Freestyle pilots build their own quadcopters, crash them often and repair them in the field. They need a bare 5-inch FPV quadcopter frame, with the fittings that hold their camera, aerials and satellite receiver. They add the motors (about 40 g each with propeller), boards, battery and wiring. The finished aircraft weighs about 630 g without an action camera.

The frame must accept these units:
- motors with M3 screws on a 16 mm circle or M2 on a 12 mm circle
- a video transmitter on 20 or 25.5 mm squares, M2
- an FPV camera 19 to 20 mm wide and 23 mm high, with M2 side screws
- an action camera with the usual two-finger foot and M5 bolt
- one aerial with a 3.5 mm stem or two with 2.8 mm stems, and a receiver's T aerial
- an 18 x 18 x 8 mm GPS module
- a battery strap up to 20 mm wide

The maker is a small workshop that machines sheet and prints plastic. It stocks no carbon-fibre sheet, and its printers run no flexible plastic.

| Target | Value |
|---|---|
| Yearly volume | 400 frames |
| Diagonal between motor axes | 210 mm |
| Propellers | 127 mm diameter |
| Width without propellers | 220 mm at most |
| Mass, bare, with fittings | 85 g at most |
| Thrust at each motor | 14 N |
| Full throttle | 9 g, with a 0.25 kg battery and a 0.15 kg action camera |
| Rise of a motor at full thrust | 4 mm at most |
| Flight boards | 20 and 30.5 mm squares, M3; 25.5 mm, M2 |
| Free height for boards | 17 mm at least |
| FPV camera tilt | 15 to 30 degrees up |
| Broken arm | changed with hand keys, boards left in place |

# The design

**Where the propellers leave room**

Four motors at 14 N lift 56 N, which is 9 g on a 630 g aircraft. An action camera adds weight and so lowers this figure, but I keep 9 g as the load case: the battery then presses with 0.25 × 9.81 × 9 = 22 N and the action camera with 13 N. Crashes will exceed all of this, so whatever breaks must come off easily.

I measure from the middle of the board stack, with y positive toward the tail. A square layout on a 210 mm diagonal puts the motors 148 mm apart. A 127 mm propeller then reaches to 11 mm from the centre line, but a hood round a 20 mm camera needs more than 12 mm a side, and the blades would hit it. So I spread the front motors to 176 mm and draw the rear ones in to 144 mm. The front discs now stay 24.5 mm from the centre line, and front and rear discs on one side clear each other by 9.9 mm. Bumpers on the front arm tips bring the width to 217.5 mm, so the 220 mm limit leaves little for thicker ones.

**One bolt for each side**

A one-piece cross is light, but one broken leg scraps it and the boards must come out. Four separate arms each need their own fixing against turning, in a centre already crowded with three stack patterns. I choose a flat V on each side, forming a front leg of 71 mm and a rear leg of 117 mm. A broken leg costs its partner too, but there are only two roots to hold.

Each root lies between a bottom and a middle plate. A bought chainring bolt, M8 x 0.75, and its flanged sleeve nut clamp the three layers. At 2 N m the bolt pulls about 2 / (0.2 × 0.008) = 1,250 N. The plates' ears reach 9.5 mm beyond the bolt, so the clamp resists prising with 11.9 N m, against 14 × (55 + 39) = 1.3 N m from two motors. The sleeve is 7.4 mm long in an 8 mm stack, so the bolt's head squeezes the plates before it meets the sleeve.

One bolt doesn't stop rotation. Two flat roots that butt on the centre line could still swivel together, so each root has an open slot over a 3 mm dowel, 20 mm from the bolt. A knock of 100 N square to the rear leg puts 100 × 116.6 / 20 = 583 N on the dowel, or 49 MPa over the slot's 3 × 4 mm. Only 1.5 mm of wall parts the slot from the pocket beside it, and how that wall bends has yet to be calculated. The slot still lets the arm slide out sideways.

**Stiff arms without carbon**

Carbon laminate would be the first choice, but the shop has none. Phenolic laminate is light. At roughly 8 GPa, though, a rear leg 7.6 mm wide and 4 mm thick would rise 14 × 106³ / (3 × 8,000 × 40.5) = 17 mm. The arms are therefore aluminium 7075-T6, 4 mm thick. Pockets milled from below leave a 0.8 mm skin and slanting ribs. With about 30 mm⁴ of section left, the leg rises some 2.6 mm. Near 80 mm from the motor the stress is 14 × 80 × 2.2 / 34 = 72 MPa, far below yield.

A 2 mm phenolic brace closes each V to a triangle. It is 5.5 mm wide and slender, so it works mainly as a tie. Its forks sit under two motor screws at each end.

The middle plate carries the boards and the tail. Across the rear row of stack holes only about 23 mm of its 37 mm width remains. I estimate up to 170 MPa there at full throttle, still to be tested. Phenolic breaks near 100 MPa, so this plate is 7075-T6 too, 2 mm thick, with shallow pockets away from that neck. The bottom and top plates see much less and stay phenolic, also 2 mm.

At 400 frames a year, milling from sheet needs no dies. All the cutting on a flat piece is done from one side. The arms and the middle plate are anodised.

**Boards and battery**

Six 4 mm round standoffs with M2 threads hold the top plate 19 mm above the middle one. The two at the front are 25 mm long and stand on the bottom plate, which forms the nose. The small stack's M3 screws pass through the whole clamp. Boards over 37 mm long reach the middle standoffs, which must then be left out.

The battery lies on a 3 mm rubber pad, thicker than the 2 mm screw heads beside it. With the action camera fitted, the centre of mass lies ahead of the midpoint of the motors at y = 38, so the front motors work harder. Strapping the pack further back corrects only part of this. How much thrust it costs, and whether the motors must move forward, has to be worked out before release.

**Fittings that cannot stretch**

Soft fittings would stretch over their parts and fold in a crash. These printers run only stiff plastic, so I use PA12 and put the give into slits and spring tongues. Powder printing needs no moulds and makes the undercuts.

- The hood slides over the front standoffs. It holds the FPV camera between two cheeks and carries three prongs for the action camera.
- The chin straddles the nose under the hood, and its two horns hold the receiver's aerial.
- Four motor guards snap onto the arm tips, hold the braces until the motors are fitted, and serve as feet. They come in two hands.
- The GPS tray and the aerial sockets stack on the rear standoffs.

**Leads, assembly and an arm change**

Motor wires run along the legs. Other leads pass through holes on the middle plate's centre line, the camera's cable leaves through the hood's open rear, and the battery lead uses the notch in the top plate's tail.

The braces and guards go onto the arms first, and the four short standoffs onto the middle plate. The dowels are pressed into the bottom plate, which also takes the front standoffs and the sleeves. The arms drop over sleeves and dowels, then the middle plate, then the two bolts. Chin, hood, GPS tray and aerial seat follow, then the top plate and its pad. Metal threads get medium thread locker.

For an arm change the pilot unscrews the arm's two motors and frees their wires, slackens the stack nuts, undoes one T30 bolt beside the top plate while a nut key holds the sleeve, pushes the sleeve down and pulls the arm out.

**Check against the brief**

| Target | Verdict |
|---|---|
| 400 a year | no piece needs a die or mould, but the milling and printing hours for 8 frames a week still have to be added up |
| Diagonal 210 mm | met, 210 mm |
| 127 mm propellers | met, 9.9 mm between the nearest discs |
| Width 220 mm | met, 217.5 mm over the front guards |
| Mass 85 g | missed: arms 39, plates 22, braces 5, prints and pad 19, hardware 13, about 98 g |
| Thrust 14 N | to be tested; 72 MPa in the rear leg |
| 9 g with battery and camera | to be tested; the middle plate's neck is the critical place |
| Rise 4 mm | to be tested; the leg alone gives 2.6 mm, and the clamp and plates add to it |
| Flight boards | met for 20 and 25.5 mm; on 30.5 mm, boards over 37 mm long need the middle standoffs left out; the top plate then spans 101 mm, and its sag under the battery isn't shown yet |
| Free height 17 mm | met, 19 mm; a strap up to 2 mm thick under the top plate still leaves 17 mm |
| The units listed | there is room for each, but a 19 mm camera needs a shim on each side, which must be added to the kit; the grip on the aerials and the GPS module is to be tested |
| Tilt 15 to 30 degrees | met, 12 to 36 degrees |
| Arm change | met with the small stack; missed with boards over 35.5 mm wide, which cover the arm bolts and must come off |

The excess mass comes from seeking stiffness without carbon, and stays open until the buyer answers. A rear leg with a 40 g motor rings near √(5,400 / 0.04) / 2π = 58 Hz, low enough to disturb the flight controller. Flight tests must show whether its filters cope; if not, the legs must be made stiffer. In crashes this frame is weaker than I'd like. I expect a rear leg to take a set at 70 to 100 N and the chin's horns to yield at about 40 N. Before release a crash load has to be settled, the leg's walls and the horns' roots thickened to suit, and both drop-tested.

Two jobs come next. The model below contains neither, and both hold up its release:

1. Turn the arm bolt round, so that it goes in from below into a flat nut fixed in the middle plate and wide boards can stay on during an arm change. How it then centres the arm, as the sleeve does now, has to be worked out.
2. Ask the buyer whether 98 g will do. If not, the arms and the middle plate have to be cut from bought-in carbon sheet and the motor guards, which the brief doesn't ask for, pared down, as alloy arms thinned that far could rise more than 4 mm; whether this saves the full 13 g must then be weighed.

design.py (build123d, millimetres) builds the pieces and their assembly, and ends with product, the parts list, where each made piece names the folder of its shop programs. Its other words: bodies: what moves as one, the first standing still; joins: how the copies of a body hold; joints: a tree, each at 0 in the pose drawn; after: joints that move first; lifted: off the floor for this move; order: each copy with the way it comes from, and how far; show: about six seconds of the product at work; comes_out: pulls right out; part_of: the larger machine; carries: the load of its use; yearly: how many are made in a year; spec: the ratings, loads, sizes and flows of such a product; tools: tool points with their payload. Part 1 of 2:

FILE: design.py
"""REX 210: a 5-inch FPV freestyle quadcopter frame kit with its printed fittings.

x to the right, the nose toward -y, z up; x = y = 0 is the middle of the electronics stack.
The kit is sold bare: motors, propellers, boards, camera and battery are the buyer's.
"""
import math

from build123d import *


# ---------------------------------------------------------------- materials
# The shop has no 3K twill carbon-epoxy. The arms need its stiffness and the middle plate its strength, so they are alloy; the rest need its lightness.
ALLOY = "aluminium 7075-T6"
LAMINATE = "phenolic laminate"
PRINTED = "PA12"

# ---------------------------------------------------------------- heights
PLATE_T = 2  # bottom, middle and top plate, and braces
ARM_T = 4
BAY_H = 19  # free height over the middle plate
Z_BOTTOM = 2  # underside of the bottom plate and of the braces
Z_ARM = Z_BOTTOM + PLATE_T
Z_MIDDLE = Z_ARM + ARM_T
Z_DECK = Z_MIDDLE + PLATE_T
Z_TOP = Z_DECK + BAY_H
Z_ROOF = Z_TOP + PLATE_T
EDGE_BREAK = 0.3  # lead-in and edge chamfers
CORNER_R = 1.1  # smallest inside radius of a routed piece
MOUTH, MOUTH_ANGLE = 0.2, 120  # countersink at a thread's or socket's mouth, a side

# ---------------------------------------------------------------- standard faces
M2_CLEAR = 2.2
M3_CLEAR = 3.2
M5_CLEAR = 5.3
# The small stack's screws come up through the whole clamp, the large one's through the middle plate alone;
# the M2 ones go down into nuts that are slipped in under the middle plate.
# The frame is meant for the small stack. Boards over 37 long need the two middle standoffs left out, and come off for an arm change.
STACKS = [(20, M3_CLEAR), (25.5, M2_CLEAR), (30.5, M3_CLEAR)]  # flight stack squares: pitch, hole
VTX_SQUARES = [20, 25.5]  # video transmitter squares, M2
VTX_Y = 40.5
MOTOR_M3_CIRCLE = 16  # motor base 16 x 16, M3
MOTOR_M2_CIRCLE = 12  # motor base 12 x 12, M2
# The motors' own screws pass 6 of pad and brace or guard: M3 x 10, or M2 x 9.
MOTOR_CLIP_D = 6.5  # room for the clip on the motor's shaft
M2_HEAD_D, M3_HEAD_D = 3.8, 5.7  # ISO 4762 cap head, ISO 7380 button head
CAMERA_W = 20  # 20 mm FPV cameras, and 19 mm ones with a shim on each side
GPS_W, GPS_H = 18.5, 8.4  # room for an 18 x 18 x 8 GPS module

# ---------------------------------------------------------------- arms and braces
BOLT_X = 23.5
FRONT_MOTOR = (88, -30)
REAR_MOTOR = (72, 106)  # 210 from the opposite front motor
FRONT_ANGLE = math.degrees(math.atan2(FRONT_MOTOR[1], FRONT_MOTOR[0] - BOLT_X))
REAR_ANGLE = math.degrees(math.atan2(REAR_MOTOR[1], REAR_MOTOR[0] - BOLT_X))
FRONT_PAD = Location((*FRONT_MOTOR, 0), FRONT_ANGLE)  # a pad's x runs out along its leg
REAR_PAD = Location((*REAR_MOTOR, 0), REAR_ANGLE)
SCREW_XY = MOTOR_M3_CIRCLE / 2 * math.cos(math.radians(45))  # motor screws in a pad's frame
FORK_SCREWS, GUARD_SCREWS = [45, 135], [-45, -135]  # their angles: two clamp the brace, two the guard
LEG_W = 7.6
HUB_W = 21.2  # beside the bolt; it clears the heads and nuts of the two larger stack squares
ROOT_W = STACKS[0][0] - M3_CLEAR  # the root slides in between the small stack's screws
ROOT_GAP, ROOT_R = 0.1, 0.5  # between the two butting roots, and on their corners
# A dowel through both plates stands in a slot at the tip of each root, and keeps the arm from turning about its bolt.
PIN_X, PIN_D, PIN_L = 3.5, 3, Z_DECK - Z_BOTTOM  # ISO 2338
PIN_PRESS_D, PIN_SLIP_D = 2.97, 3.05  # its hole in the bottom plate; its hole in the middle plate and its slot
SPARE_X, SPARE_D = 14.5, 3.5  # spare hole through the arm clamp
# Corner tables list x, y and the radius that rounds the corner.
PAD_NECK = -9.6
PAD_FLANK = [(PAD_NECK, LEG_W / 2, 4), (-7.9, 9.9, 3.2), (0, 7.2, 9), (7.4, 9.8, 3.2), (10.2, 5.5, 4)]
PAD_TIP = (22, 0, 2)  # under the guard's cap
PAD_WINDOW = [(8.3, 3.3, 2.1), (18.6, 0, CORNER_R)]
FRONT_FLARE, FRONT_FLARE_R = -36, 80  # where the front leg starts to widen toward the crotch
REAR_FLARE, REAR_FLARE_R = -80, 120
CROTCH = (33, 2.6, 13)
SHOULDER_R = 90  # front edge, from the root into the leg
HIP_FLARE, HIP_R = -83, 170  # rear edge, from the root into the leg
HIP = (16.9, HUB_W / 2, 5)  # between the plates
# Pockets in the underside bring the alloy arm near the weight of a carbon one; zigzag ribs keep its legs from twisting
ARM_SKIN, ARM_RIB, RIB_LEAN = 0.8, 1, 35
# A leg's ribs, in its pad's frame: x, and y of the pocket's two walls, which thicken toward the root.
FRONT_RIBS = [(-3.8, -1.9, 1.9), (-12, -2.8, 2.8), (-21, -2.8, 2.8), (-30, -2.6, 2.6), (-39, -2.5, 2.6), (-48, -3.2, 3.3), (-58, -4.8, 4.3)]
REAR_RIBS = [(-3.8, -1.9, 1.9), (-12, -2.8, 2.8), (-21, -2.8, 2.8), (-30, -2.6, 2.6), (-39, -2.3, 2.3), (-48, -2, 2), (-58, -1.7, 1.7), (-68, -1.5, 1.5),
             (-78, -1.3, 2), (-88, -2, 2.9), (-100, -3.2, 4.6), (-108.5, -5.5, 6.2)]
ROOT_POCKET = [(1.3, 3, CORNER_R), (16, 3, CORNER_R), (17.6, 7.1, CORNER_R), (1.3, 7.1, CORNER_R)]  # on each side of the slot
BRACE_W = 5.5
BRACE_LINE = [(90.6, -24.9), (78.7, 106)]
FORK_WALL = 1.6  # round each of the fork's screw slots, under the pad
FORK_R = M3_CLEAR / 2 + FORK_WALL
FORK_EAR_R = 4.2  # the fork's inner ear, which stands out from under the pad
FORK_NOTCH_R = 3.4  # clears the shaft's clip
FORK_BLEND_R = 6

# ---------------------------------------------------------------- body plates, right halves from nose to tail
FRONT_POST = (10, -37.5)
MIDDLE_POST = (10, 20.5)
REAR_POST = (8, 63.5)
NOSE_Y = -70
NOSE_SCREW_Y = -67.4
EAR = [(33, -8.7, 8.3), (33, 7.2, 8.3), (19.6, 12.2, 4)]
BOTTOM_PLATE = [(12, NOSE_Y, 11.9), (12, -44, 6), (13, -40, 4), (13, -35, 4), (12.1, -32, 6), (12.1, -12, 3), *EAR,
                (13, 12.2, 3), (10.5, 15.2, 3)]  # its ears and rear edge, which let the large stack's screws pass
NOSE_WINDOW = [(9.2, -64.5, 9), (9.2, -42, 1.5)]
NECK_WINDOW = [(6.7, -34.4, 2), (4.8, -20, 3.5)]
NECK_HOLE_Y, NECK_HOLE_D = -14.5, 4
MIDDLE_PLATE = [(0, -4.6, CORNER_R), (5, -14.2, 3), (10.8, -15.4, 2), (12.8, -18.7, 2.5), (18.2, -18.7, 3.3), (20, -9.9, 6), *EAR,
                (17.6, 18, 10), (15.2, 24.6, 5), (15.2, 28.9, 3), (11.4, 33, 6), (11.4, 48, 6), (16.2, 53.2, 2.6), (11.2, 57.6, 5),
                (11.2, 66.6, 3), (4.5, 66.6, 2), (0, 62, 4)]  # its tail end
DECK_HOLES = [(16, 8), (27.5, 4)]  # lead holes on the centre line: y, diameter
TAIL_SIDE_WINDOW = [(7.4, 29.5, CORNER_R), (7.4, 49, CORNER_R), (3.2, 41.5, 2), (3.2, 33.5, 2)]
TAIL_WINDOW = [(0, 40, 1.5), (8, 55, 1.5)]
# Pockets in the middle plate's underside take weight off the alloy; its neck, its rim and its screw seats stay solid
DECK_SKIN = 0.8
DECK_SIDE_POCKETS = [[(0.6, 2.8), (16.4, 2.8), (16.4, 7), (0.6, 7)], [(6.2, -1.8), (11.7, -1.8), (11.7, 1.8), (6.2, 1.8)],
                     [(0.3, -2.8), (16.4, -2.8), (19.6, -7), (2.5, -7)], [(13.2, -8), (22.5, -8), (17.3, -13.4)]]
DECK_MIDDLE_POCKETS = [[(2.2, 31), (2.2, 40.6)], [(10.1, 56.1), (10.1, 60), (3, 62.6)]]
TOP_NOSE_Y = -41.3
TOP_PLATE = [(13, TOP_NOSE_Y, 3.5), (13, -35, 8), (11.9, -29.5, 14), (13, -23, 8), (13, -19.4, 1), (12, -18, 1.2), (12, 14, 5),
             (13.2, 17.5, 4), (13.2, 23.5, 4), (12, 27, 5), (12, 48, 10), (10.6, 60, 15), (11.2, 66.8, 3), (5.6, 66.8, 2), (3.6, 60.6, 4.4)]
TOP_WINDOWS = [[(8, -32.8, CORNER_R), (8, -24.2, CORNER_R), (0, -29, 9)],
               [(8, -18, CORNER_R), (0, -7.8, CORNER_R)],
               [(0, 39, CORNER_R), (7.4, 48.2, CORNER_R)],
               [(6.3, 51.7, 1.5), (6.3, 59, 1.5), (0, 56, 10)]]
# The X-shaped webs that top plate and battery pad share: x, y.
WEB_TRIANGLES = [[(0, 8.6), (7, 18.8)], [(6.6, 22.2), (0, 31.4)]]
WEB_SIDE_WINDOWS = [[(7.9, -13.2), (7.9, 14), (3.5, 6.6), (3.5, -5.2)], [(8, 25), (8, 45), (3.5, 37.5), (3.5, 33)]]

# ---------------------------------------------------------------- battery pad
GRIP_T = 3
GRIP = [(0, -8.2, 1), (8.2, -17.8, 2.5), (12, -16.6, 2), (12, 14, 5), (13.3, 17.5, 4), (13.3, 23.5, 4), (12, 27, 5), (12, 51.4, 2), (8.6, 52.6, 2.5), (0, 39.2, 1)]
GRIP_CORNER_R = 0.5
GRIP_HOLE_D = 4  # round the heads of the middle screws
TREAD_PITCH, TREAD_ANGLE = 1.5, 55  # diamond tread
TREAD_W, TREAD_DEPTH = 0.2, 0.3

# ---------------------------------------------------------------- bought: arm bolt, sleeve nut, standoffs and screws
BOLT_D, BOLT_PITCH = 8, 0.75  # chainring bolt, M8 x 0.75
BOLT_L, BOLT_LEAD = 8.5, 0.55
HEAD_D, HEAD_TOP_D, HEAD_H, HEAD_RIM = 11.5, 7.5, 2, 0.6
SOCKET_POINTS, SOCKET_ROOT, SOCKET_LOBE_R = 5.6, 4, 0.5  # hexalobular socket T30, ISO 10664
SEAT_D = 10  # bore for the sleeve in bottom plate, arm and middle plate
FIT = 0.05  # clearance of the sleeve in its seat
SLEEVE_L = Z_DECK - Z_BOTTOM - 0.6  # it ends short of the bolt's head, so the clamp squeezes even the thinnest sheets
SEAT_LEAD = 0.15  # on the sleeve's end and in its seats: small, as the middle plate bears on what is left
FLANGE_D, FLANGE_T = 12.5, 1.8
KEY_SLOT_W, KEY_SLOT_DEPTH = 2, 0.8  # for a chainring nut key
POST_D, POST_ALLOY = 4, "aluminium 6061-T6"
POST_THREAD, POST_PITCH = 2, 0.4
POST_TAP_DEPTH, POST_DRILL_DEPTH = 5.5, 7
FRONT_POST_L = Z_TOP - Z_ARM
SCREW_HEAD_H, SCREW_KEY = 2, 1.5
SCREW_L = 6

# ---------------------------------------------------------------- printed fittings
PLAY = 0.2  # a side, between a print and what it is pushed onto
M2_PRINTED, M3_PRINTED = M2_CLEAR + PLAY, M3_CLEAR + PLAY  # printed holes come out small
SLEEVE_R = 3.1  # round a standoff
SOFT_EDGE = 0.6  # radius on exposed edges
SLIT_W = 0.5  # frees a tongue or socket to spring
OVERLAP = 1  # by which a web reaches into what it joins

HOOD_W = 24.8
LENS_CENTRE, LENS_TILT = (-64.8, 23.6), 24  # y, z of the rim's face, and how far it looks up
RIM_W, RIM_H, RIM_WALL, RIM_DEPTH = 22.4, 32.2, 2.3, 5.2
LENS_DEPTH, LENS_STEP = 10, 1  # behind this depth the opening is narrower, which leaves a roof under the lug
COLLAR_DROP = 19.4  # from the rim's centre to the collar's lowest point
CHEEK_TOE_Y, CHEEK_SHOULDER_Y = -71.9, -56
HOOD_REAR_Y = TOP_NOSE_Y - 2 * PLAY  # what stands above the top plate ends here
BAY_FRONT_Y = -64.4
# The camera's room: y, z. Its roof drops at the back to a beam that carries the lug's heel from sleeve to sleeve
CAMERA_BAY = [(BAY_FRONT_Y, 0), (BAY_FRONT_Y, 13), (-55, Z_TOP), (-46.5, Z_TOP), (-42.2, 25), (-35, 25), (-35, 0)]
PIVOT_BACK, PIVOT_DROP = 12.4, 0.9  # camera's side screws, behind the rim's face and under its centre
CAMERA_SWEEP_R, CAMERA_CORNER_R = 12.6, 3  # room under the roof for a 23 mm high HD camera as it tilts
TILT_SLOT_R, TILT_SLOT_ARC = 8, 24  # for cameras with two screws a side, 16 apart
LUG_Y, LUG_Z = -47.7, 39.3  # M5 cross bolt of the action camera mount
LUG_W, PRONG_T, PRONG_GAP = 18, 2.8, 3.3
LUG = [(HOOD_REAR_Y, Z_TOP, 0), (HOOD_REAR_Y, 40.3, 9), (-46, 44.3, 0), (-49.4, 44.3, 0), (-53.7, 41.3, 9), (-56.6, 34.5, 0), (-57, Z_TOP, 0)]  # y, z
LUG_SWING_R = 7.6  # room for the action camera's fingers
SADDLE_R = 9  # dip in the cheeks for the thumb screw
LUG_FLARE = [(HOOD_W / 2, Z_TOP, 0), (HOOD_W / 2, 30.5, 0), (9.5, Z_ROOF, 3), (LUG_W / 2, 34.5, 0)]  # from cheek to prong: x, z
NOSE_PILOT, NOSE_PILOT_DEPTH = 1.7, 4.3  # the nose screw forms its own thread
SPIGOT_D = 4.4  # carries that thread down through the chin's tongue

CHIN_W, CHIN_BAR, CHIN_H = 27, 2.8, 2.7
CHIN_TOP = 5.5
KEEL_Z = 0.8  # bar and horns deepen toward their roots
TONGUE_W, TONGUE_TOP = 12.4, 7  # in the hood's collar
TONGUE_END, HOOK_W = -61.8, 8.4  # it hooks down into the plate's window
TONGUE = [(-69.9, CHIN_TOP), (-68.7, TONGUE_TOP), (BAY_FRONT_Y, TONGUE_TOP), (TONGUE_END, CHIN_TOP)]  # its hump behind the collar's lip: y, z
NECK_R = 2  # between tongue and bar
SADDLE_PLAY = 0.1  # a side, where it straddles the plate's round nose
HORN_W, HORN_END = 3.3, -82.5
LOOP_D, LOOP_Z, LOOP_RAMP = 5.2, 4.4, 5.5
AERIAL_D = 2.6  # bore for a receiver's T aerial

TAIL_TILT = 30
TAIL = Plane((0, 71, 26.2), x_dir=(1, 0, 0), z_dir=(0, math.sin(math.radians(TAIL_TILT)), math.cos(math.radians(TAIL_TILT))))
Z_SEATS = 22  # where the antenna seat's sleeves stand on the GPS seat's
SHELF_T = 2.4
SHELF = [(0, -4.4, 3), (5.4, -5.2, 1), (5.4, -7.3, 0), (10.7, -7.3, 0), (11.3, 2.2, 1.5), (7, 0.8, 3), (3.8, 4.8, 4)]
GUSSET = [(64, 23), (66.2, 23), (69.5, 25.4), (64, 28.5)]  # from a sleeve to the shelf: y, z
WEB_W = 4  # of the gussets and of the GPS seat's webs
FAN_HUB, FAN_ANGLE = 4.5, 31  # the sockets meet this far under the shelf's face
MAIN_SOCKET = (6.4, 3.7, 17.7)  # outside, bore, length from the hub
SIDE_SOCKET = (5.8, 3, 14.6)
SIDE_LEAN = 6
SKIRT_D, SKIRT_H = 8.6, 8
FAN_WEB, FAN_WEB_T = [(2, -1), (4.8, 9.4)], 1.6  # x and height over the shelf
LEAD_SLIT_W = 1.3  # lets a 1.13 coaxial lead into the middle socket, which is too stiff to part a hairline
SIDE_SLIT_L = 6.5  # the side sockets spring on a slit; their U.FL leads go down the bores
AERIAL_RIB_R, AERIAL_RIB_H, AERIAL_RIB_L = 0.6, 0.2, 3  # three in each mouth pinch a stem of 3.5 or 2.8 by 0.2
TRAY_W, TRAY_R, TRAY_INNER_R, TRAY_FLOOR = 21.6, 2.5, 0.8, 1.6
TRAY_FRONT, TRAY_DROP, TRAY_DIP = 2.2, 3.5, 4  # the tray's rim starts behind and under the shelf's origin, and is steeper
LIP_W, LIP_REACH, LIP_T, LIP_R = 7, 3.7, 1, 1.2
# A soft tray is stretched over the module. This stiff one takes it through its right wall, over a catch on a tongue of its floor
LINTEL_H, LINTEL_LEAD = 1.4, 0.5
CATCH_W, CATCH_H, CATCH_X, CATCH_LAND = 12, 1.2, 9.05, 0.2
CATCH_ROOT_X = -6.5
GPS_PLUG = (8, 3.5)  # opening for the module's plug

GUARD = [(-7.6, -6.8, 0), (-9.6, -7.8, 0.3), (-7.5, -10.5, 3.2), (7.3, -10.5, 4), (25, 0, 2.5), (13.4, 6.9, 0.3), (12, 4, 0), (7, -6.8, 0)]
GUARD_FLOOR_T = 0.8
CAP_X, CAP_T = 15.3, 1.8
CAP_SLOPE = 0.6  # by which its inner face leans back
BEAD_X, BEAD_R = 16.6, 0.6  # under the cap; it holds the pad down on the guard's floor
# A soft guard clings to its pad. This stiff one snaps into the tip of the pad's window with a barb on a tongue of its floor
LATCH_ROOT_X, LATCH_W, LATCH_T = 7, 2.4, 0.9
BARB_H, BARB_RAMP, BARB_PLAY = 0.6, 2.2, 0.1
FOOT_WALL, FORK_FOOT_R = 0.8, 4.2  # round the screw heads, and under the fork
FOOT_BLEND_R = 2.5
CUP_END = 55  # the foot's wall goes round the fork's outer ear up to this angle, so that two guards shut a brace in
FOOT = [(-SCREW_XY, -7.2, 0), (8, -7.2, 0), (24, 0, 1.6), (9, 6, 0), (SCREW_XY, SCREW_XY, 0), (3.2, 3, 0), (3.2, -3.2, 0), (-SCREW_XY, -3.2, 0)]  # its inner edge, clear of the shaft
GUARD_WAY = -20  # the guard is slipped on at this angle to the leg, its tail held out
GUARD_PIVOT, GUARD_SWING = (10, 12), 6  # then the tail is swung in about this point, behind the pad's rear lobe


def outline(corners):
    """A face through corners (x, y, radius)."""
    with BuildSketch() as sketch:
        with BuildLine():
            FilletPolyline([c[:2] for c in corners], radius=[c[2] for c in corners], close=True)
        make_face()
    face = sketch.face()
    return face if face.normal_at().Z > 0 else -face


def both_sides(half):
    """The corners of a right half, and their mirror images on the left."""
    return half + [(-x, y, r) for x, y, r in reversed(half) if x]


def with_radius(points, radius):
    return [(x, y, radius) for x, y in points]


def pair(x, y):
    return [(x, y), (-x, y)]


def on_pad(pad, x, y, *radius):
    """A point or corner of a motor pad, in the arm's frame."""
    point = (pad * Pos(x, y)).position
    return (point.X, point.Y, *radius)


PAD = [(x, -y, r) for x, y, r in PAD_FLANK] + [PAD_TIP] + PAD_FLANK[::-1]


def web_windows(radius):
    """The windows between the X-shaped webs of top plate and battery pad."""
    triangles = [both_sides(with_radius(t, radius)) for t in WEB_TRIANGLES]
    sides = [[(side * x, y, radius) for x, y in w] for w in WEB_SIDE_WINDOWS for side in (1, -1)]
    return [outline(corners) for corners in triangles + sides]


def stack_holes(squares):
    """Stack squares, and the spare holes that pass through the whole arm clamp."""
    with BuildSketch() as holes:
        for pitch, d in squares:
            with GridLocations(pitch, pitch, 2, 2):
                Circle(d / 2)
        with Locations(pair(SPARE_X, 0)):
            Circle(SPARE_D / 2)
    return holes.sketch


def motor_slots(angles, m2_d, m3_d):
    """Radial slots round a motor's axis, m2_d wide at the M2 screw and m3_d at the M3."""
    inner, outer = MOTOR_M2_CIRCLE / 2, MOTOR_M3_CIRCLE / 2
    lean = (m3_d - m2_d) / 2 / (outer - inner)
    flank = [(x - d / 2 * lean, d / 2 * math.sqrt(1 - lean ** 2)) for x, d in ((inner, m2_d), (outer, m3_d))]
    with BuildSketch() as slots:
        with Locations([Rot(0, 0, angle) for angle in angles]):
            with Locations((inner, 0)):
                Circle(m2_d / 2)
            with Locations((outer, 0)):
                Circle(m3_d / 2)
            Polygon(*[(x, -y) for x, y in flank], *flank[::-1], align=None)
    return slots.sketch


def motor_openings():
    """Shaft hole, window, and the four screw slots."""
    (x, y, r), point = PAD_WINDOW
    with BuildSketch() as openings:
        Circle(MOTOR_CLIP_D / 2)
        add(motor_slots(FORK_SCREWS + GUARD_SCREWS, M2_CLEAR, M3_CLEAR))
        add(outline([(x, -y, r), point, (x, y, r)]))
    return openings.sketch


def fork_plan(side, play=0):
    """A brace's end in its pad's frame, on the +y or -y side."""
    with BuildSketch() as fork:
        with Locations((0, side * SCREW_XY)):
            SlotCenterToCenter(2 * SCREW_XY, 2 * (FORK_R + play))
        add(motor_slots([side * angle for angle in FORK_SCREWS], M2_CLEAR + 2 * (FORK_WALL + play), 2 * (FORK_R + play)))
    return fork.sketch


def round_edges(part, d):
    return part.edges().filter_by(GeomType.CIRCLE).filter_by(lambda e: e.is_closed and abs(e.radius - d / 2) < 0.001)


def mouth_depth(radial):
    return radial / math.tan(math.radians(MOUTH_ANGLE / 2))


def sleeve_bores(post, bottom, top):
    """What a print's two sleeves leave free for their standoffs, with a lead-in at the lower end."""
    r = POST_D / 2 + PLAY
    with BuildPart() as bores:
        with Locations([(x, y, bottom) for x, y in pair(*post)]):
            Cylinder(r, top - bottom, align=(Align.CENTER, Align.CENTER, Align.MIN))
            Cone(r + EDGE_BREAK, r, EDGE_BREAK, align=(Align.CENTER, Align.CENTER, Align.MIN))
    return bores.part


def leg_pockets(pad, ribs):
    """The pockets between a leg's ribs, which lean to and fro; the first and the last end square."""
    slope, half = math.tan(math.radians(RIB_LEAN)), ARM_RIB / 2 / math.cos(math.radians(RIB_LEAN))
    leans = [0, *[slope * (-1) ** k for k in range(len(ribs) - 2)], 0]
    ends = [[(x + lean * y, y) for y in walls] for (x, *walls), lean in zip(ribs, leans)]
    return [outline([on_pad(pad, x - half, y, CORNER_R) for x, y in outer] + [on_pad(pad, x + half, y, CORNER_R) for x, y in inner[::-1]])
            for outer, inner in zip(ends, ends[1:])]


def make_arm():
    """The right V arm."""
    front_y, notch_x = -HUB_W / 2, (STACKS[0][0] + M3_CLEAR) / 2
    root = [(notch_x, HUB_W / 2, ROOT_R), (notch_x, ROOT_W / 2, M3_CLEAR / 2), (ROOT_GAP / 2, ROOT_W / 2, ROOT_R),
            (ROOT_GAP / 2, PIN_SLIP_D / 2, ROOT_R), (PIN_X + PIN_SLIP_D / 2 + PLAY, PIN_SLIP_D / 2, CORNER_R)]
    shoulder_x = BOLT_X + (front_y + LEG_W / 2 / math.cos(math.radians(FRONT_ANGLE))) / math.tan(math.radians(FRONT_ANGLE))
    corners = [*[(x, -y, r) for x, y, r in reversed(root)], (shoulder_x, front_y, SHOULDER_R),
               *[on_pad(FRONT_PAD, *c) for c in PAD],
               on_pad(FRONT_PAD, FRONT_FLARE, LEG_W / 2, FRONT_FLARE_R), CROTCH, on_pad(REAR_PAD, REAR_FLARE, -LEG_W / 2, REAR_FLARE_R),
               *[on_pad(REAR_PAD, *c) for c in PAD],
               on_pad(REAR_PAD, HIP_FLARE, LEG_W / 2, HIP_R), HIP, *root]
    with BuildPart() as arm:
        with BuildSketch():
            add(outline(corners))
            with Locations(FRONT_PAD, REAR_PAD):
                add(motor_openings(), mode=Mode.SUBTRACT)
        extrude(amount=ARM_T)
        with Locations((BOLT_X, 0)):
            Hole(SEAT_D / 2)
        with Locations((SPARE_X, 0)):
            Hole(SPARE_D / 2)
        chamfer(round_edges(arm, SEAT_D).group_by(Axis.Z)[0], EDGE_BREAK)
        with BuildSketch():
            add(leg_pockets(FRONT_PAD, FRONT_RIBS) + leg_pockets(REAR_PAD, REAR_RIBS))
            add([outline([(x, side * y, r) for x, y, r in ROOT_POCKET]) for side in (1, -1)])
        extrude(amount=ARM_T - ARM_SKIN, mode=Mode.SUBTRACT)
    return arm.part


def make_left_arm():
    """A carbon arm is turned over for the left side; one with pockets has to be mirrored"""
    with BuildPart() as arm:
        add(mirror(make_arm(), Plane.YZ, mode=Mode.PRIVATE))
    return arm.part


def make_brace():
    """A strip with a fork at each end, under the two motor screws that face the other motor."""
    (x0, y0), (x1, y1) = BRACE_LINE
    middle, along = Vector((x0 + x1) / 2, (y0 + y1) / 2), Vector(x1 - x0, y1 - y0)
    ends = [(FRONT_PAD, 1), (REAR_PAD, -1)]
    with BuildPart() as brace:
        with BuildSketch():
            with Locations(middle):
                Rectangle(along.length, BRACE_W, rotation=math.degrees(math.atan2(along.Y, along.X)))
            for pad, side in ends:
                with Locations(pad):
                    add(fork_plan(side))
                    with Locations((-SCREW_XY, side * (SCREW_XY + FORK_EAR_R - FORK_R))):
                        Circle(FORK_EAR_R)
            offset(amount=FORK_BLEND_R)  # out and back: blends the strip into the forks
            offset(amount=-FORK_BLEND_R)
            for pad, side in ends:
                with Locations(pad):
                    Circle(FORK_NOTCH_R, mode=Mode.SUBTRACT)
                    add(motor_slots([side * angle for angle in FORK_SCREWS], M2_CLEAR, M3_CLEAR), mode=Mode.SUBTRACT)
        extrude(amount=PLATE_T)
    return brace.part


def make_bottom_plate():
    """Lower jaw of the arm clamp; its nose carries hood and chin."""
    with BuildPart() as plate:
        with BuildSketch():
            add(outline(both_sides(BOTTOM_PLATE)))
            add([outline(both_sides(w)) for w in (NOSE_WINDOW, NECK_WINDOW)], mode=Mode.SUBTRACT)
            add(stack_holes(STACKS[:1]), mode=Mode.SUBTRACT)
        extrude(amount=PLATE_T)
        with Locations(*pair(*FRONT_POST)):
            Hole(M2_CLEAR / 2)
        with Locations((0, NOSE_SCREW_Y)):
            Hole(M2_CLEAR / 2)
        with Locations((0, NECK_HOLE_Y)):
            Hole(NECK_HOLE_D / 2)
        with Locations(pair(BOLT_X, 0)):
            Hole(SEAT_D / 2)
        with Locations(pair(PIN_X, 0)):
            Hole(PIN_PRESS_D / 2)
        chamfer((round_edges(plate, SEAT_D) + round_edges(plate, PIN_PRESS_D)).group_by(Axis.Z)[0], SEAT_LEAD)
    return plate.part


def make_middle_plate():
    """Upper jaw of the arm clamp; it carries the stack, and the video transmitter on its tail."""
    with BuildPart() as plate:
        with BuildSketch():
            add(outline(both_sides(MIDDLE_PLATE)))
            add(outline(both_sides(TAIL_WINDOW)), mode=Mode.SUBTRACT)
            add([outline([(side * x, y, r) for x, y, r in TAIL_SIDE_WINDOW]) for side in (1, -1)], mode=Mode.SUBTRACT)
            add(stack_holes(STACKS), mode=Mode.SUBTRACT)
        extrude(amount=PLATE_T)
        with Locations(*pair(*MIDDLE_POST), *pair(*REAR_POST)):
            Hole(M2_CLEAR / 2)
        for pitch in VTX_SQUARES:
            with Locations((0, VTX_Y)), GridLocations(pitch, pitch, 2, 2):
                Hole(M2_CLEAR / 2)
        for y, d in DECK_HOLES:
            with Locations((0, y)):
                Hole(d / 2)
        with Locations(pair(BOLT_X, 0)):
            Hole(SEAT_D / 2)
        with Locations(pair(PIN_X, 0)):
            Hole(PIN_SLIP_D / 2)
        chamfer((round_edges(plate, SEAT_D) + round_edges(plate, PIN_SLIP_D)).group_by(Axis.Z)[0], SEAT_LEAD)
        with BuildSketch():
            add([outline([(side * x, y, CORNER_R) for x, y in pocket]) for pocket in DECK_SIDE_POCKETS for side in (1, -1)])
            add([outline(both_sides(with_radius(pocket, CORNER_R))) for pocket in DECK_MIDDLE_POCKETS])
        extrude(amount=PLATE_T - DECK_SKIN, mode=Mode.SUBTRACT)
    return plate.part


def make_top_plate():
    """Carries the battery; the strap passes under its two waists."""
    with BuildPart() as plate:
        with BuildSketch():
            add(outline(both_sides(TOP_PLATE)))
            add([outline(both_sides(w)) for w in TOP_WINDOWS], mode=Mode.SUBTRACT)
            add(web_windows(CORNER_R), mode=Mode.SUBTRACT)
        extrude(amount=PLATE_T)
        with Locations(*pair(*FRONT_POST), *pair(*MIDDLE_POST), *pair(*REAR_POST)):
            Hole(M2_CLEAR / 2)
        chamfer(plate.faces().sort_by(Axis.Z)[-1].outer_wire().edges(), EDGE_BREAK)
    return plate.part


def grip_plan():
    with BuildSketch() as plan:
        add(outline(both_sides(GRIP)))
        add(web_windows(GRIP_CORNER_R), mode=Mode.SUBTRACT)
        with Locations(pair(*MIDDLE_POST)):
            Circle(GRIP_HOLE_D / 2, mode=Mode.SUBTRACT)
    return plan.sketch


def tread_lines(lean):
    """One of the two crossing sets of grooves (lean 1 or -1), each from one side of the pad to the other."""
    x = max(c[0] for c in GRIP) + 1
    rise, step = x * math.tan(math.radians(TREAD_ANGLE)), TREAD_PITCH / math.cos(math.radians(TREAD_ANGLE))
    count = int((MIDDLE_POST[1] - min(c[1] for c in GRIP) + rise) / step)
    heights = [MIDDLE_POST[1] + k * step for k in range(-count, count + 1)]
    return [(Vector(-x, y - lean * rise, GRIP_T), Vector(x, y + lean * rise, GRIP_T)) for y in heights]


def make_battery_pad():
    """Self-adhesive rubber with a diamond tread."""
    with BuildPart() as pad:
        extrude(grip_plan(), GRIP_T)
        for lean in (1, -1):
            lines = tread_lines(lean)
            run = lines[0][1] - lines[0][0]
            with Locations([(a + b) / 2 for a, b in lines]):
                Box(run.length, TREAD_W, 2 * TREAD_DEPTH, rotation=(0, 0, lean * TREAD_ANGLE), mode=Mode.SUBTRACT)
    return pad.part


def socket_plan():
    """The six lobes of the T30 socket."""
    lobe_x = SOCKET_POINTS / 2 - SOCKET_LOBE_R
    root, half = SOCKET_ROOT / 2, math.radians(30)
    dx, dy = lobe_x - root * math.cos(half), root * math.sin(half)
    flute_r = (dx ** 2 + dy ** 2 - SOCKET_LOBE_R ** 2) / (2 * (SOCKET_LOBE_R + lobe_x * math.cos(half) - root))  # touches two lobes
    touch = Vector(lobe_x, 0) + (Vector(root + flute_r, 0).rotate(Axis.Z, 30) - Vector(lobe_x, 0)).normalized() * SOCKET_LOBE_R
    before = Vector(touch.X, -touch.Y)
    with BuildSketch() as plan:
        with BuildLine():
            for k in range(6):
                ThreePointArc(*[p.rotate(Axis.Z, 60 * k) for p in (before, Vector(SOCKET_POINTS / 2, 0), touch)])
                ThreePointArc(touch.rotate(Axis.Z, 60 * k), Vector(root, 0).rotate(Axis.Z, 60 * k + 30), before.rotate(Axis.Z, 60 * k + 60))
        make_face()
    return plan.sketch


def make_arm_bolt():
    """Hollow chainring bolt; the origin is under its head."""
    mouth = SOCKET_POINTS / 2 + MOUTH
    with BuildPart() as bolt:
        with BuildSketch(Plane.XZ):
            Polygon((0, -BOLT_L), (BOLT_D / 2 - BOLT_LEAD, -BOLT_L), (BOLT_D / 2, BOLT_LEAD - BOLT_L),
                    (BOLT_D / 2, 0), (HEAD_D / 2, 0), (HEAD_D / 2, HEAD_RIM), (HEAD_TOP_D / 2, HEAD_H), (mouth, HEAD_H), (0, HEAD_H - mouth_depth(mouth)), align=None)
        revolve(axis=Axis.Z)
        extrude(socket_plan(), BOLT_L, both=True, mode=Mode.SUBTRACT)
    return bolt.part


def make_sleeve_nut():
    """Flanged sleeve, the dowel through all three layers of the arm clamp; the origin is on its flange."""
    r = (SEAT_D - FIT) / 2
    with BuildPart() as nut:
        with BuildSketch(Plane.XZ):
            Polygon((BOLT_D / 2, -FLANGE_T), (FLANGE_D / 2 - EDGE_BREAK, -FLANGE_T), (FLANGE_D / 2, EDGE_BREAK - FLANGE_T), (FLANGE_D / 2, 0), (r, 0),
                    (r, SLEEVE_L - SEAT_LEAD), (r - SEAT_LEAD, SLEEVE_L), (BOLT_D / 2 + MOUTH, SLEEVE_L), (BOLT_D / 2, SLEEVE_L - mouth_depth(MOUTH)), align=None)
        revolve(axis=Axis.Z)
        with BuildSketch(Plane.XY.offset(-FLANGE_T)):
            Rectangle(2 * FLANGE_D, KEY_SLOT_W)
        extrude(amount=KEY_SLOT_DEPTH, mode=Mode.SUBTRACT)
    return nut.part


def standoff(length):
    """Round, tapped M2 at both ends."""
    core = POST_THREAD - POST_PITCH
    point = core / 2 / math.tan(math.radians(59))
    bore = [(0, POST_DRILL_DEPTH + point), (core / 2, POST_DRILL_DEPTH), (core / 2, POST_TAP_DEPTH), (POST_THREAD / 2, POST_TAP_DEPTH),
            (POST_THREAD / 2, mouth_depth(MOUTH)), (POST_THREAD / 2 + MOUTH, 0)]
    half = bore + [(POST_D / 2 - EDGE_BREAK, 0), (POST_D / 2, EDGE_BREAK)]
    with BuildPart() as post:
        with BuildSketch(Plane.XZ):
            Polygon(*half, *[(r, length - z) for r, z in reversed(half)], align=None)
        revolve(axis=Axis.Z)
    return post.part


def make_front_standoff():
    return standoff(FRONT_POST_L)


def make_standoff():
    return standoff(BAY_H)


def camera_sweep(pivot):
    """What the camera's upper corners sweep in the hood's roof."""
    with BuildPart() as sweep:
        with Locations(pivot):
            Cylinder(CAMERA_SWEEP_R, CAMERA_W, rotation=(0, 90, 0))
        fillet(sweep.edges().filter_by(GeomType.CIRCLE), CAMERA_CORNER_R)
        with Locations((0, CHEEK_SHOULDER_Y, Z_TOP - 2 * OVERLAP)):
            Box(HOOD_W, HOOD_W, HOOD_W, align=(Align.CENTER, Align.MIN, Align.MIN), mode=Mode.INTERSECT)
    return sweep.part


def make_camera_hood():
    """Oval lens guard, two cheeks on the front standoffs, and the three-prong lug, in one print."""
    tilt = math.radians(LENS_TILT)
    face = Plane((0, *LENS_CENTRE), x_dir=(1, 0, 0), z_dir=(0, -math.cos(tilt), math.sin(tilt)))
    pivot = face.from_local_coords((0, -PIVOT_DROP, -PIVOT_BACK))
    post_y = FRONT_POST[1]
    tilt_slots = [CenterArc((pivot.Y, pivot.Z), TILT_SLOT_R, middle - LENS_TILT - TILT_SLOT_ARC / 2, TILT_SLOT_ARC) for middle in (90, 270)]
    with BuildPart() as hood:
        with BuildSketch(Plane.YZ):  # cheeks and roof
            Polygon((CHEEK_TOE_Y, Z_ARM), (post_y, Z_ARM), (post_y, Z_TOP), (HOOD_REAR_Y, Z_TOP), (HOOD_REAR_Y, Z_ROOF), (CHEEK_SHOULDER_Y, Z_ROOF), align=None)
            with Locations((LUG_Y, LUG_Z)):
                Circle(SADDLE_R, mode=Mode.SUBTRACT)
        extrude(amount=HOOD_W, both=True)
        with BuildSketch(face):  # round collar
            with Locations((0, -COLLAR_DROP)):
                SlotOverall(3 * RIM_H, HOOD_W, rotation=90, align=(Align.MIN, Align.CENTER))
        extrude(amount=-2 * RIM_H, mode=Mode.INTERSECT)
        with BuildSketch(face):  # rim
            SlotOverall(RIM_H, RIM_W, rotation=90)
        extrude(amount=-RIM_DEPTH)
        with BuildSketch(Plane.YZ):  # lug
            add(outline(LUG))
        extrude(amount=LUG_W / 2, both=True)
        with BuildSketch(Plane.XZ.offset(-HOOD_REAR_Y)):  # its foot flares into the saddle
            add(outline(both_sides(LUG_FLARE)))
        extrude(amount=HOOD_REAR_Y - CHEEK_SHOULDER_Y)
        with BuildSketch(Plane.YZ):  # camera bay, open below and behind
            Polygon(*CAMERA_BAY, align=None)
        extrude(amount=CAMERA_W / 2 + PLAY, both=True, mode=Mode.SUBTRACT)
        add(camera_sweep(pivot), mode=Mode.SUBTRACT)
        with BuildSketch(face):  # lens opening
            SlotOverall(RIM_H - 2 * RIM_WALL, RIM_W - 2 * RIM_WALL, rotation=90)
        extrude(amount=-LENS_DEPTH, mode=Mode.SUBTRACT)
        with BuildSketch(face):
            SlotOverall(RIM_H - 2 * (RIM_WALL + LENS_STEP), RIM_W - 2 * (RIM_WALL + LENS_STEP), rotation=90)
        extrude(amount=-RIM_H, mode=Mode.SUBTRACT)
        fillet(hood.faces().sort_by(Axis(face.origin, face.z_dir))[-1].edges(), SOFT_EDGE)
        for side in (1, -1):  # gaps between the prongs, open to the bay in front of the bolt
            with BuildSketch(Plane.YZ.offset(side * PRONG_T / 2)):
                with Locations((LUG_Y, LUG_Z)):
                    Circle(LUG_SWING_R)
                    Rectangle(LUG_SWING_R, LUG_Z - Z_TOP, align=Align.MAX)
            extrude(amount=side * PRONG_GAP, mode=Mode.SUBTRACT)
        with BuildSketch(Plane.XY.offset(Z_ARM)):  # sleeves
            with Locations(pair(*FRONT_POST)):
                Circle(SLEEVE_R)
        extrude(amount=FRONT_POST_L)
        add(sleeve_bores(FRONT_POST, Z_ARM, Z_TOP), mode=Mode.SUBTRACT)
        with BuildSketch(Plane.YZ):  # cross bolt, camera pivot and tilt slots
            with Locations((LUG_Y, LUG_Z)):
                Circle(M5_CLEAR / 2)
            with Locations((pivot.Y, pivot.Z)):
                Circle(M2_PRINTED / 2)
            for arc in tilt_slots:
                SlotArc(arc, M2_PRINTED)
        extrude(amount=HOOD_W, both=True, mode=Mode.SUBTRACT)
        with BuildSketch(Plane.YZ):  # seat on the chin's tongue, walled on both sides
            Polygon((HORN_END, 0), (HORN_END, CHIN_TOP), *[(y - PLAY, z) for y, z in TONGUE[:2]], (TONGUE_END, TONGUE_TOP), (TONGUE_END, 0), align=None)
        extrude(amount=TONGUE_W / 2 + PLAY, both=True, mode=Mode.SUBTRACT)
        with Locations((0, NOSE_SCREW_Y, Z_ARM + PLAY)):  # it ends short of the plate, so the screw clamps the tongue
            Cylinder(SPIGOT_D / 2, TONGUE_TOP - Z_ARM - PLAY, align=(Align.CENTER, Align.CENTER, Align.MIN))
            Cylinder(NOSE_PILOT / 2, NOSE_PILOT_DEPTH, align=(Align.CENTER, Align.CENTER, Align.MIN), mode=Mode.SUBTRACT)
        chamfer(round_edges(hood, SPIGOT_D).group_by(Axis.Z)[0], EDGE_BREAK)
    return hood.part


def make_chin():
    """Bumper with two horns, whose loops take the receiver's aerial; its tongue straddles the bottom plate's nose, under the hood."""
    rear, x = NOSE_Y - PLAY, CHIN_W / 2
    front, loop_y = rear - CHIN_BAR, HORN_END + LOOP_D / 2
    loop_top, loop_bottom = LOOP_Z + LOOP_D / 2, LOOP_Z - LOOP_D / 2
    plan = [(HOOK_W / 2, TONGUE_END, SOFT_EDGE), (TONGUE_W / 2, BAY_FRONT_Y, 0), (TONGUE_W / 2, rear, NECK_R), (x, rear, 4),
            (x, HORN_END, SOFT_EDGE), (x - HORN_W, HORN_END, SOFT_EDGE), (x - HORN_W, front - 1, 1), (TONGUE_W / 2, front, 3)]
    profile = [(TONGUE_END, KEEL_Z, 0), (TONGUE_END, CHIN_TOP, 0), (loop_y + LOOP_RAMP, CHIN_TOP, 2), (loop_y + 0.5, loop_top, 2),
               (HORN_END, loop_top, 2.5), (HORN_END, loop_bottom, 2.2), (loop_y + LOOP_RAMP, KEEL_Z, 6)]
    with BuildPart() as chin:
        with BuildSketch(Plane.YZ):  # bar and horns
            add(outline(profile))
            with Locations((loop_y, LOOP_Z)):
                Circle(AERIAL_D / 2, mode=Mode.SUBTRACT)
        extrude(amount=CHIN_W, both=True)
        with BuildSketch(Plane.YZ):
            Polygon(*TONGUE, align=None)
        extrude(amount=TONGUE_W / 2, both=True)
        with BuildSketch():
            add(outline(both_sides(plan)))
        extrude(amount=2 * TONGUE_TOP, mode=Mode.INTERSECT)
        with BuildSketch(Plane.YZ):  # the bar's front is shallow between the horns
            Polygon((HORN_END, 0), (HORN_END, CHIN_TOP - CHIN_H), (front, CHIN_TOP - CHIN_H), (NOSE_Y + PLAY, KEEL_Z), (NOSE_Y + PLAY, 0), align=None)
        extrude(amount=x - HORN_W, both=True, mode=Mode.SUBTRACT)
        with BuildSketch():  # room for the plate's nose
            add(outline(both_sides(BOTTOM_PLATE)))
            add(outline(both_sides(NOSE_WINDOW)), mode=Mode.SUBTRACT)
            offset(amount=SADDLE_PLAY)
        extrude(amount=Z_ARM, mode=Mode.SUBTRACT)
        with Locations((0, NOSE_SCREW_Y, TONGUE_TOP)):
            Hole(SPIGOT_D / 2 + PLAY)
    return chin.part


def aerial_rib():
    """It hangs under a socket's mouth; its round end leads the stem in."""
    with BuildPart() as rib:
        with Locations((0, 0, -EDGE_BREAK)):
            Cylinder(AERIAL_RIB_R, AERIAL_RIB_L, align=(Align.CENTER, Align.CENTER, Align.MAX))
        fillet(rib.edges().filter_by(GeomType.CIRCLE), AERIAL_RIB_R - 0.1)
    return rib.part


def make_antenna_seat():
    """Three sockets in a fan on a sloping shelf, for one video aerial or two."""
    hub = TAIL.location * Pos(0, 0, -FAN_HUB)
    sockets = [(Plane(hub), *MAIN_SOCKET)] + [(Plane(hub * Rot(SIDE_LEAN, side * FAN_ANGLE, 0)), *SIDE_SOCKET) for side in (1, -1)]
    slits = [(-90, SKIRT_D, LEAD_SLIT_W, MAIN_SOCKET[2])] + [(way, SIDE_SOCKET[0] / 2 + PLAY, SLIT_W, SIDE_SLIT_L) for way in (0, 180)]
    with BuildPart() as seat:
        with BuildSketch(TAIL):
            add(outline(both_sides(SHELF)))
        extrude(amount=-SHELF_T)
        split(bisect_by=Plane.XY.offset(Z_TOP), keep=Keep.BOTTOM)
        for plane, d, _, length in sockets:
            with BuildSketch(plane):
                Circle(d / 2)
            extrude(amount=length)
        with Locations(TAIL):  # skirt round the middle socket
            Cone(SKIRT_D / 2, MAIN_SOCKET[0] / 2 - PLAY, SKIRT_H, align=(Align.CENTER, Align.CENTER, Align.MIN))
        with BuildSketch(Plane(TAIL.location * Rot(90 + SIDE_LEAN, 0, 0))):  # webs between the sockets
            add(outline(both_sides(with_radius(FAN_WEB, 0))))
        extrude(amount=FAN_WEB_T / 2, both=True)
        split(bisect_by=TAIL.offset(-SHELF_T), keep=Keep.TOP)
        for plane, _, bore, length in sockets:
            with BuildSketch(plane):
                Circle(bore / 2)
            extrude(amount=length + OVERLAP, mode=Mode.SUBTRACT)
        for (plane, _, bore, length), (way, reach, width, depth) in zip(sockets, slits):
            mouth = Plane(plane.location * Pos(0, 0, length) * Rot(0, 0, way))
            with BuildSketch(mouth):
                Rectangle(reach, width, align=(Align.MIN, Align.CENTER))
            extrude(amount=-depth, mode=Mode.SUBTRACT)
            with Locations(mouth), PolarLocations(bore / 2 + AERIAL_RIB_R - AERIAL_RIB_H, 3, 60):
                add(aerial_rib())
        with BuildSketch(Plane.XY.offset(Z_SEATS)):
            with Locations(pair(*REAR_POST)):
                Circle(SLEEVE_R)
        extrude(amount=Z_TOP - Z_SEATS)
        for x, _ in pair(*REAR_POST):
            with BuildSketch(Plane.YZ.offset(x)):
                Polygon(*GUSSET, align=None)
            extrude(amount=WEB_W / 2, both=True)
        add(sleeve_bores(REAR_POST, Z_SEATS, Z_TOP), mode=Mode.SUBTRACT)
    return seat.part

def make_gps_seat():
    """Tray with three lips; it slopes so that the module lies level in forward flight."""
    rim = Plane(TAIL.location * Pos(0, TRAY_FRONT, -TRAY_DROP) * Rot(-TRAY_DIP, 0, 0) * Pos(0, TRAY_W / 2))
    across = Plane(rim.origin, x_dir=rim.x_dir, z_dir=-rim.y_dir)
    floor = LINTEL_H + GPS_H
    depth = floor + TRAY_FLOOR
    upper, lower = (rim.from_local_coords((0, OVERLAP - TRAY_W / 2, z)) for z in (-OVERLAP / 2, OVERLAP - depth))
    post_y = REAR_POST[1]
    lip = outline([(0, -LIP_W / 2, 0), (0, LIP_W / 2, 0), (-LIP_REACH, LIP_W / 2, LIP_R), (-LIP_REACH, -LIP_W / 2, LIP_R)])
    lips = [Rot(0, 0, angle) * Pos(TRAY_W / 2, 0) * lip for angle in (0, 90, 180)]
    with BuildPart() as seat:
        with BuildSketch(rim):
            RectangleRounded(TRAY_W, TRAY_W, TRAY_R)
        extrude(amount=-depth)
        fillet(seat.faces().sort_by(Axis(rim.origin, rim.z_dir))[0].edges(), SOFT_EDGE)
        with BuildSketch(Plane.XY.offset(Z_DECK)):
            with Locations(pair(*REAR_POST)):
                Circle(SLEEVE_R)
        extrude(amount=Z_SEATS - Z_DECK)
        for x, _ in pair(REAR_POST[0] - OVERLAP / 2, post_y):  # webs from the sleeves to the tray
            with BuildSketch(Plane.YZ.offset(x)):
                Polygon((post_y, lower.Z), (lower.Y, lower.Z), (upper.Y, upper.Z), (post_y, upper.Z), align=None)
            extrude(amount=WEB_W / 2, both=True)
        with BuildSketch(rim):
            RectangleRounded(GPS_W, GPS_W, TRAY_INNER_R)
        extrude(amount=-floor, mode=Mode.SUBTRACT)
        with BuildSketch(across):  # way in, as high as the module's room
            Polygon((0, -floor), (TRAY_W / 2, -floor), (TRAY_W / 2, LINTEL_LEAD - LINTEL_H), (TRAY_W / 2 - LINTEL_LEAD, -LINTEL_H), (0, -LINTEL_H), align=None)
        extrude(amount=GPS_W / 2, both=True, mode=Mode.SUBTRACT)
        with BuildSketch(rim.offset(-floor)):  # slits beside the tongue
            with Locations([(CATCH_ROOT_X, side * (CATCH_W + SLIT_W) / 2) for side in (1, -1)]):
                Rectangle(TRAY_W, SLIT_W, align=(Align.MIN, Align.CENTER))
        extrude(amount=-TRAY_FLOOR, mode=Mode.SUBTRACT)
        with BuildSketch(across):  # catch: the module rides over its ramp, and a fingernail presses it down again
            Polygon((CATCH_X, -depth), (TRAY_W / 2, -depth), (TRAY_W / 2, -floor), (CATCH_X + CATCH_LAND, CATCH_H - floor), (CATCH_X, CATCH_H - floor), align=None)
        extrude(amount=CATCH_W / 2, both=True)
        with BuildSketch(rim.offset(-LINTEL_H)):  # lips, inside the walls and over them
            add(lips)
            RectangleRounded(GPS_W, GPS_W, TRAY_INNER_R, mode=Mode.INTERSECT)
        extrude(amount=LINTEL_H)
        with BuildSketch(rim):
            add(lips)
        extrude(amount=LIP_T)
        with BuildSketch(rim.offset(-floor)):
            with Locations((0, -TRAY_W / 2)):
                Rectangle(GPS_PLUG[0], TRAY_W / 2)
        extrude(amount=GPS_PLUG[1], mode=Mode.SUBTRACT)
        add(sleeve_bores(REAR_POST, Z_DECK, Z_SEATS), mode=Mode.SUBTRACT)
    return seat.part


def guard_latch():
    """The tongue in a guard's floor, with the barb that stands in the tip of the pad's window."""
    (base_x, base_y, _), (tip_x, _, tip_r) = PAD_WINDOW
    centre = tip_x - tip_r * math.hypot(tip_x - base_x, base_y) / base_y
    r = tip_r - BARB_PLAY
    crest, end = centre + r / 3, centre + r
    with BuildPart() as latch:
        with BuildSketch(Plane.XY.offset(Z_ARM)):
            with Locations((end, 0)):
                SlotOverall(end - LATCH_ROOT_X, 2 * r, align=(Align.MAX, Align.CENTER))
        extrude(amount=BARB_H)
        with BuildSketch(Plane.XZ):
            Polygon((crest - BARB_RAMP, Z_ARM), (end + r, Z_ARM), (end + r, Z_ARM + BARB_H), (crest, Z_ARM + BARB_H), align=None)
        extrude(amount=LATCH_W, both=True, mode=Mode.INTERSECT)
        with BuildSketch(Plane.XY.offset(Z_ARM)):
            add(latch_plan(end, 0))
        extrude(amount=-LATCH_T)
    return latch.part, latch_plan(end, SLIT_W)


def latch_plan(end, gap):
    half = LATCH_W / 2 + gap
    return outline([(LATCH_ROOT_X, -half, 0), (end + gap, -half, half - PLAY), (end + gap, half, half - PLAY), (LATCH_ROOT_X, half, 0)])


def make_guard_a():
    """Motor guard, front right and rear left, in its pad's frame: a cap over the tip, a wall that hooks behind the pad, and a foot."""
    underside = Z_ARM - GUARD_FLOOR_T
    fork_screw, screws = (SCREW_XY, SCREW_XY), GUARD_SCREWS + FORK_SCREWS[:1]
    heads = [d + 2 * PLAY for d in (M2_HEAD_D, M3_HEAD_D)]
    latch, latch_room = guard_latch()
    with BuildPart() as guard:
        with BuildSketch(Plane.XY.offset(underside)):
            add(outline(GUARD))
        extrude(amount=Z_MIDDLE - underside)
        with BuildSketch(Plane.XY.offset(Z_MIDDLE)):  # cap
            add(outline(GUARD))
            split(bisect_by=Plane.YZ.offset(CAP_X))
        extrude(amount=CAP_T)
        chamfer(guard.edges().group_by(Axis.Z)[-1].sort_by(Axis.X)[0], CAP_SLOPE)
        with BuildSketch():  # foot
            add(outline(FOOT))
            add(motor_slots(screws, *[d + 2 * FOOT_WALL for d in heads]))
            with Locations(fork_screw):
                Circle(FORK_FOOT_R)
            offset(amount=FOOT_BLEND_R)  # out and back: blends the lobes into the foot
            offset(amount=-FOOT_BLEND_R)
            Circle(MOTOR_CLIP_D / 2 - FOOT_WALL, mode=Mode.SUBTRACT)
        extrude(amount=Z_ARM)
        with BuildSketch(Plane.XY.offset(Z_ARM)):  # room for the pad
            add(outline(PAD[1:-1] + [(PAD_NECK, LEG_W / 2, 0), (PAD_NECK, -LEG_W / 2, 0)]))
            offset(amount=PLAY)
        extrude(amount=ARM_T + PLAY, mode=Mode.SUBTRACT)
        with Locations((BEAD_X, 0, Z_MIDDLE + BEAD_R)):
            Cylinder(BEAD_R, LEG_W, rotation=(90, 0, 0))
        extrude(latch_room, Z_ARM, dir=(0, 0, 1), mode=Mode.SUBTRACT)
        add(latch)
        with BuildSketch(Plane.XY.offset(Z_ARM)):  # room for the brace's fork
            add(fork_plan(1, PLAY))
            with Locations(Pos(*fork_screw) * Rot(0, 0, CUP_END)):
                Rectangle(4 * FORK_FOOT_R, 2 * FORK_FOOT_R, align=(Align.CENTER, Align.MIN))
        extrude(amount=-PLATE_T - PLAY, mode=Mode.SUBTRACT)
        extrude(motor_slots(GUARD_SCREWS, M2_PRINTED, M3_PRINTED), Z_ARM, dir=(0, 0, 1), mode=Mode.SUBTRACT)
        extrude(motor_slots(screws, *heads), Z_BOTTOM, dir=(0, 0, 1), mode=Mode.SUBTRACT)  # counterbores
    return guard.part


def make_guard_b():
    """Motor guard, front left and rear right."""
    with BuildPart() as guard:
        add(mirror(make_guard_a(), Plane.XZ, mode=Mode.PRIVATE))
    return guard.part


def socket_screw(length):
    """M2 with an ISO 4762 head."""
    with BuildPart() as screw:
        Cylinder(M2_HEAD_D / 2, SCREW_HEAD_H, align=(Align.CENTER, Align.CENTER, Align.MIN))
        chamfer(screw.edges().group_by(Axis.Z)[-1], 0.15)
        Cylinder(POST_THREAD / 2, length, align=(Align.CENTER, Align.CENTER, Align.MAX))
        chamfer(screw.edges().group_by(Axis.Z)[0], 0.25)
        with BuildSketch(Plane.XY.offset(SCREW_HEAD_H)):
            RegularPolygon(SCREW_KEY / 2, 6, major_radius=False)
        extrude(amount=-1.1, mode=Mode.SUBTRACT)
    return screw.part


def make_screw():
    return socket_screw(SCREW_L)


def make_nose_screw():
    return socket_screw(SCREW_L)


def make_pin():
    """ISO 2338 dowel."""
    with BuildPart() as pin:
        Cylinder(PIN_D / 2, PIN_L, align=(Align.CENTER, Align.CENTER, Align.MIN))
        chamfer(pin.edges().filter_by(GeomType.CIRCLE), SEAT_LEAD)
    return pin.part


def left_pad(motor, angle):
    return Location((-motor[0], motor[1], 0), 180 - angle)


if __name__ == "__main__":
    brace, bolt, nut, pin = make_brace(), make_arm_bolt(), make_sleeve_nut(), make_pin()
    guard_a, guard_b, screw = make_guard_a(), make_guard_b(), make_screw()
    front_standoff, rear_standoff = make_front_standoff(), make_standoff()
    front_posts, deck_posts = pair(*FRONT_POST), pair(*MIDDLE_POST) + pair(*REAR_POST)
    turned_over = Rot(0, 180, 0)
    assembly = Compound(children=[
        Pos(0, 0, Z_BOTTOM) * make_bottom_plate(),  # Bottom plate-1
        Pos(0, 0, Z_MIDDLE) * make_middle_plate(),  # Middle plate-1
        Pos(0, 0, Z_TOP) * make_top_plate(),  # Top plate-1
        Pos(0, 0, Z_ROOF) * make_battery_pad(),  # Battery pad-1
        Pos(0, 0, Z_ARM) * make_arm(),  # Arm-1
        Pos(0, 0, Z_ARM) * make_left_arm(),  # Left arm-1
        Pos(0, 0, Z_BOTTOM) * brace,  # Brace-1
        Pos(0, 0, Z_ARM) * turned_over * brace,  # Brace-2
        *[Pos(x, y, Z_DECK) * bolt for x, y in pair(BOLT_X, 0)],  # Arm bolt
        *[Pos(x, y, Z_BOTTOM) * nut for x, y in pair(BOLT_X, 0)],  # Sleeve nut
        *[Pos(x, y, Z_BOTTOM) * pin for x, y in pair(PIN_X, 0)],  # Pin
        *[Pos(x, y, Z_ARM) * front_standoff for x, y in front_posts],  # Front standoff
        *[Pos(x, y, Z_DECK) * rear_standoff for x, y in deck_posts],  # Standoff
        *[Pos(x, y, Z_BOTTOM) * turned_over * screw for x, y in front_posts],  # Screw
        *[Pos(x, y, Z_MIDDLE) * turned_over * screw for x, y in deck_posts],  # Screw
        *[Pos(x, y, Z_ROOF) * screw for x, y in front_posts + deck_posts],  # Screw
        Pos(0, NOSE_SCREW_Y, Z_BOTTOM) * turned_over * make_nose_screw(),  # Nose screw-1
        Location() * make_camera_hood(),  # Camera hood-1
        Location() * make_chin(),  # Chin-1
        Location() * make_antenna_seat(),  # Antenna seat-1
        Location() * make_gps_seat(),  # GPS seat-1
        FRONT_PAD * guard_a,  # Guard A-1
        left_pad(REAR_MOTOR, REAR_ANGLE) * guard_a,  # Guard A-2
        REAR_PAD * guard_b,  # Guard B-1
        left_pad(FRONT_MOTOR, FRONT_ANGLE) * guard_b,  # Guard B-2
    ])

CARBON, ANODISED, BLACK = "#484b50 plastic", "#484b50 anodised", "#2c2f34 plastic"
NUT_TRAVEL, ARM_TRAVEL = SLEEVE_L + 0.5, 36
BOLT_TURN = (BOLT_L + 1 + NUT_TRAVEL) / BOLT_PITCH * 360
SIDES = [("right", 1, 1), ("left", -1, 2)]  # name, sign of x, number of its copies
ARMS = {"right": "Arm-1", "left": "Left arm-1"}
UP, DOWN = [0, 0, 1], [0, 0, -1]
THRUST, CLIMB_G = 14, 9  # N of one motor of this class; full throttle on a 630 g aircraft
PAYLOADS = [("Battery pad-1", [0, MIDDLE_POST[1], Z_ROOF + GRIP_T], 0.25), ("Camera hood-1", [0, LUG_Y, LUG_Z], 0.15)]  # kg of a six-cell pack, of an action camera
POST_THREADS = [[{"male": False, "d": POST_THREAD, "pitch": POST_PITCH, "from": [0, 0, z], "to": [0, 0, z + way * POST_TAP_DEPTH]}
                 for z, way in ((0, 1), (length, -1))] for length in (FRONT_POST_L, BAY_H)]


def numbered(name, *numbers):
    return [f"{name}-{n}" for n in numbers]


def guard_step(copy, pad, hand):
    pivot = on_pad(pad, GUARD_PIVOT[0], hand * GUARD_PIVOT[1])
    return {"put": [copy], "turn": {"at": [*pivot, Z_ARM], "axis": UP, "angle": hand * GUARD_SWING},
            "from": list(Plane(pad * Rot(0, 0, hand * GUARD_WAY)).x_dir), "travel": 35}


def both(**moves):
    return {f"{side} {joint}": value for side, _, _ in SIDES for joint, value in moves.items()}


def arm_group(side, n, front_guard, rear_guard):
    """A V arm with its brace, whose forks the two guards shut in against the pads."""
    return {"group": f"{side} arm", "steps": [
        {"put": [ARMS[side]]},
        {"put": [f"Brace-{n}"], "from": DOWN, "travel": 10},
        guard_step(*front_guard), guard_step(*rear_guard)]}


# The kit has no drive and no circuit. Its own motions are those of an arm change: bolt out, sleeve out, arm out.
# An arm is clamped, not guided: it is free to slide off its dowel once its bolt is out and the stack's nuts are slackened
# Against the motors' shaking, every metal thread gets medium thread locker; arm bolts 2 N m, M2 screws 0.2 N m.
product = {
    "name": "REX 210 FPV freestyle quadcopter frame",
    "yearly": 400,
    "part_of": "5-inch FPV quadcopter",
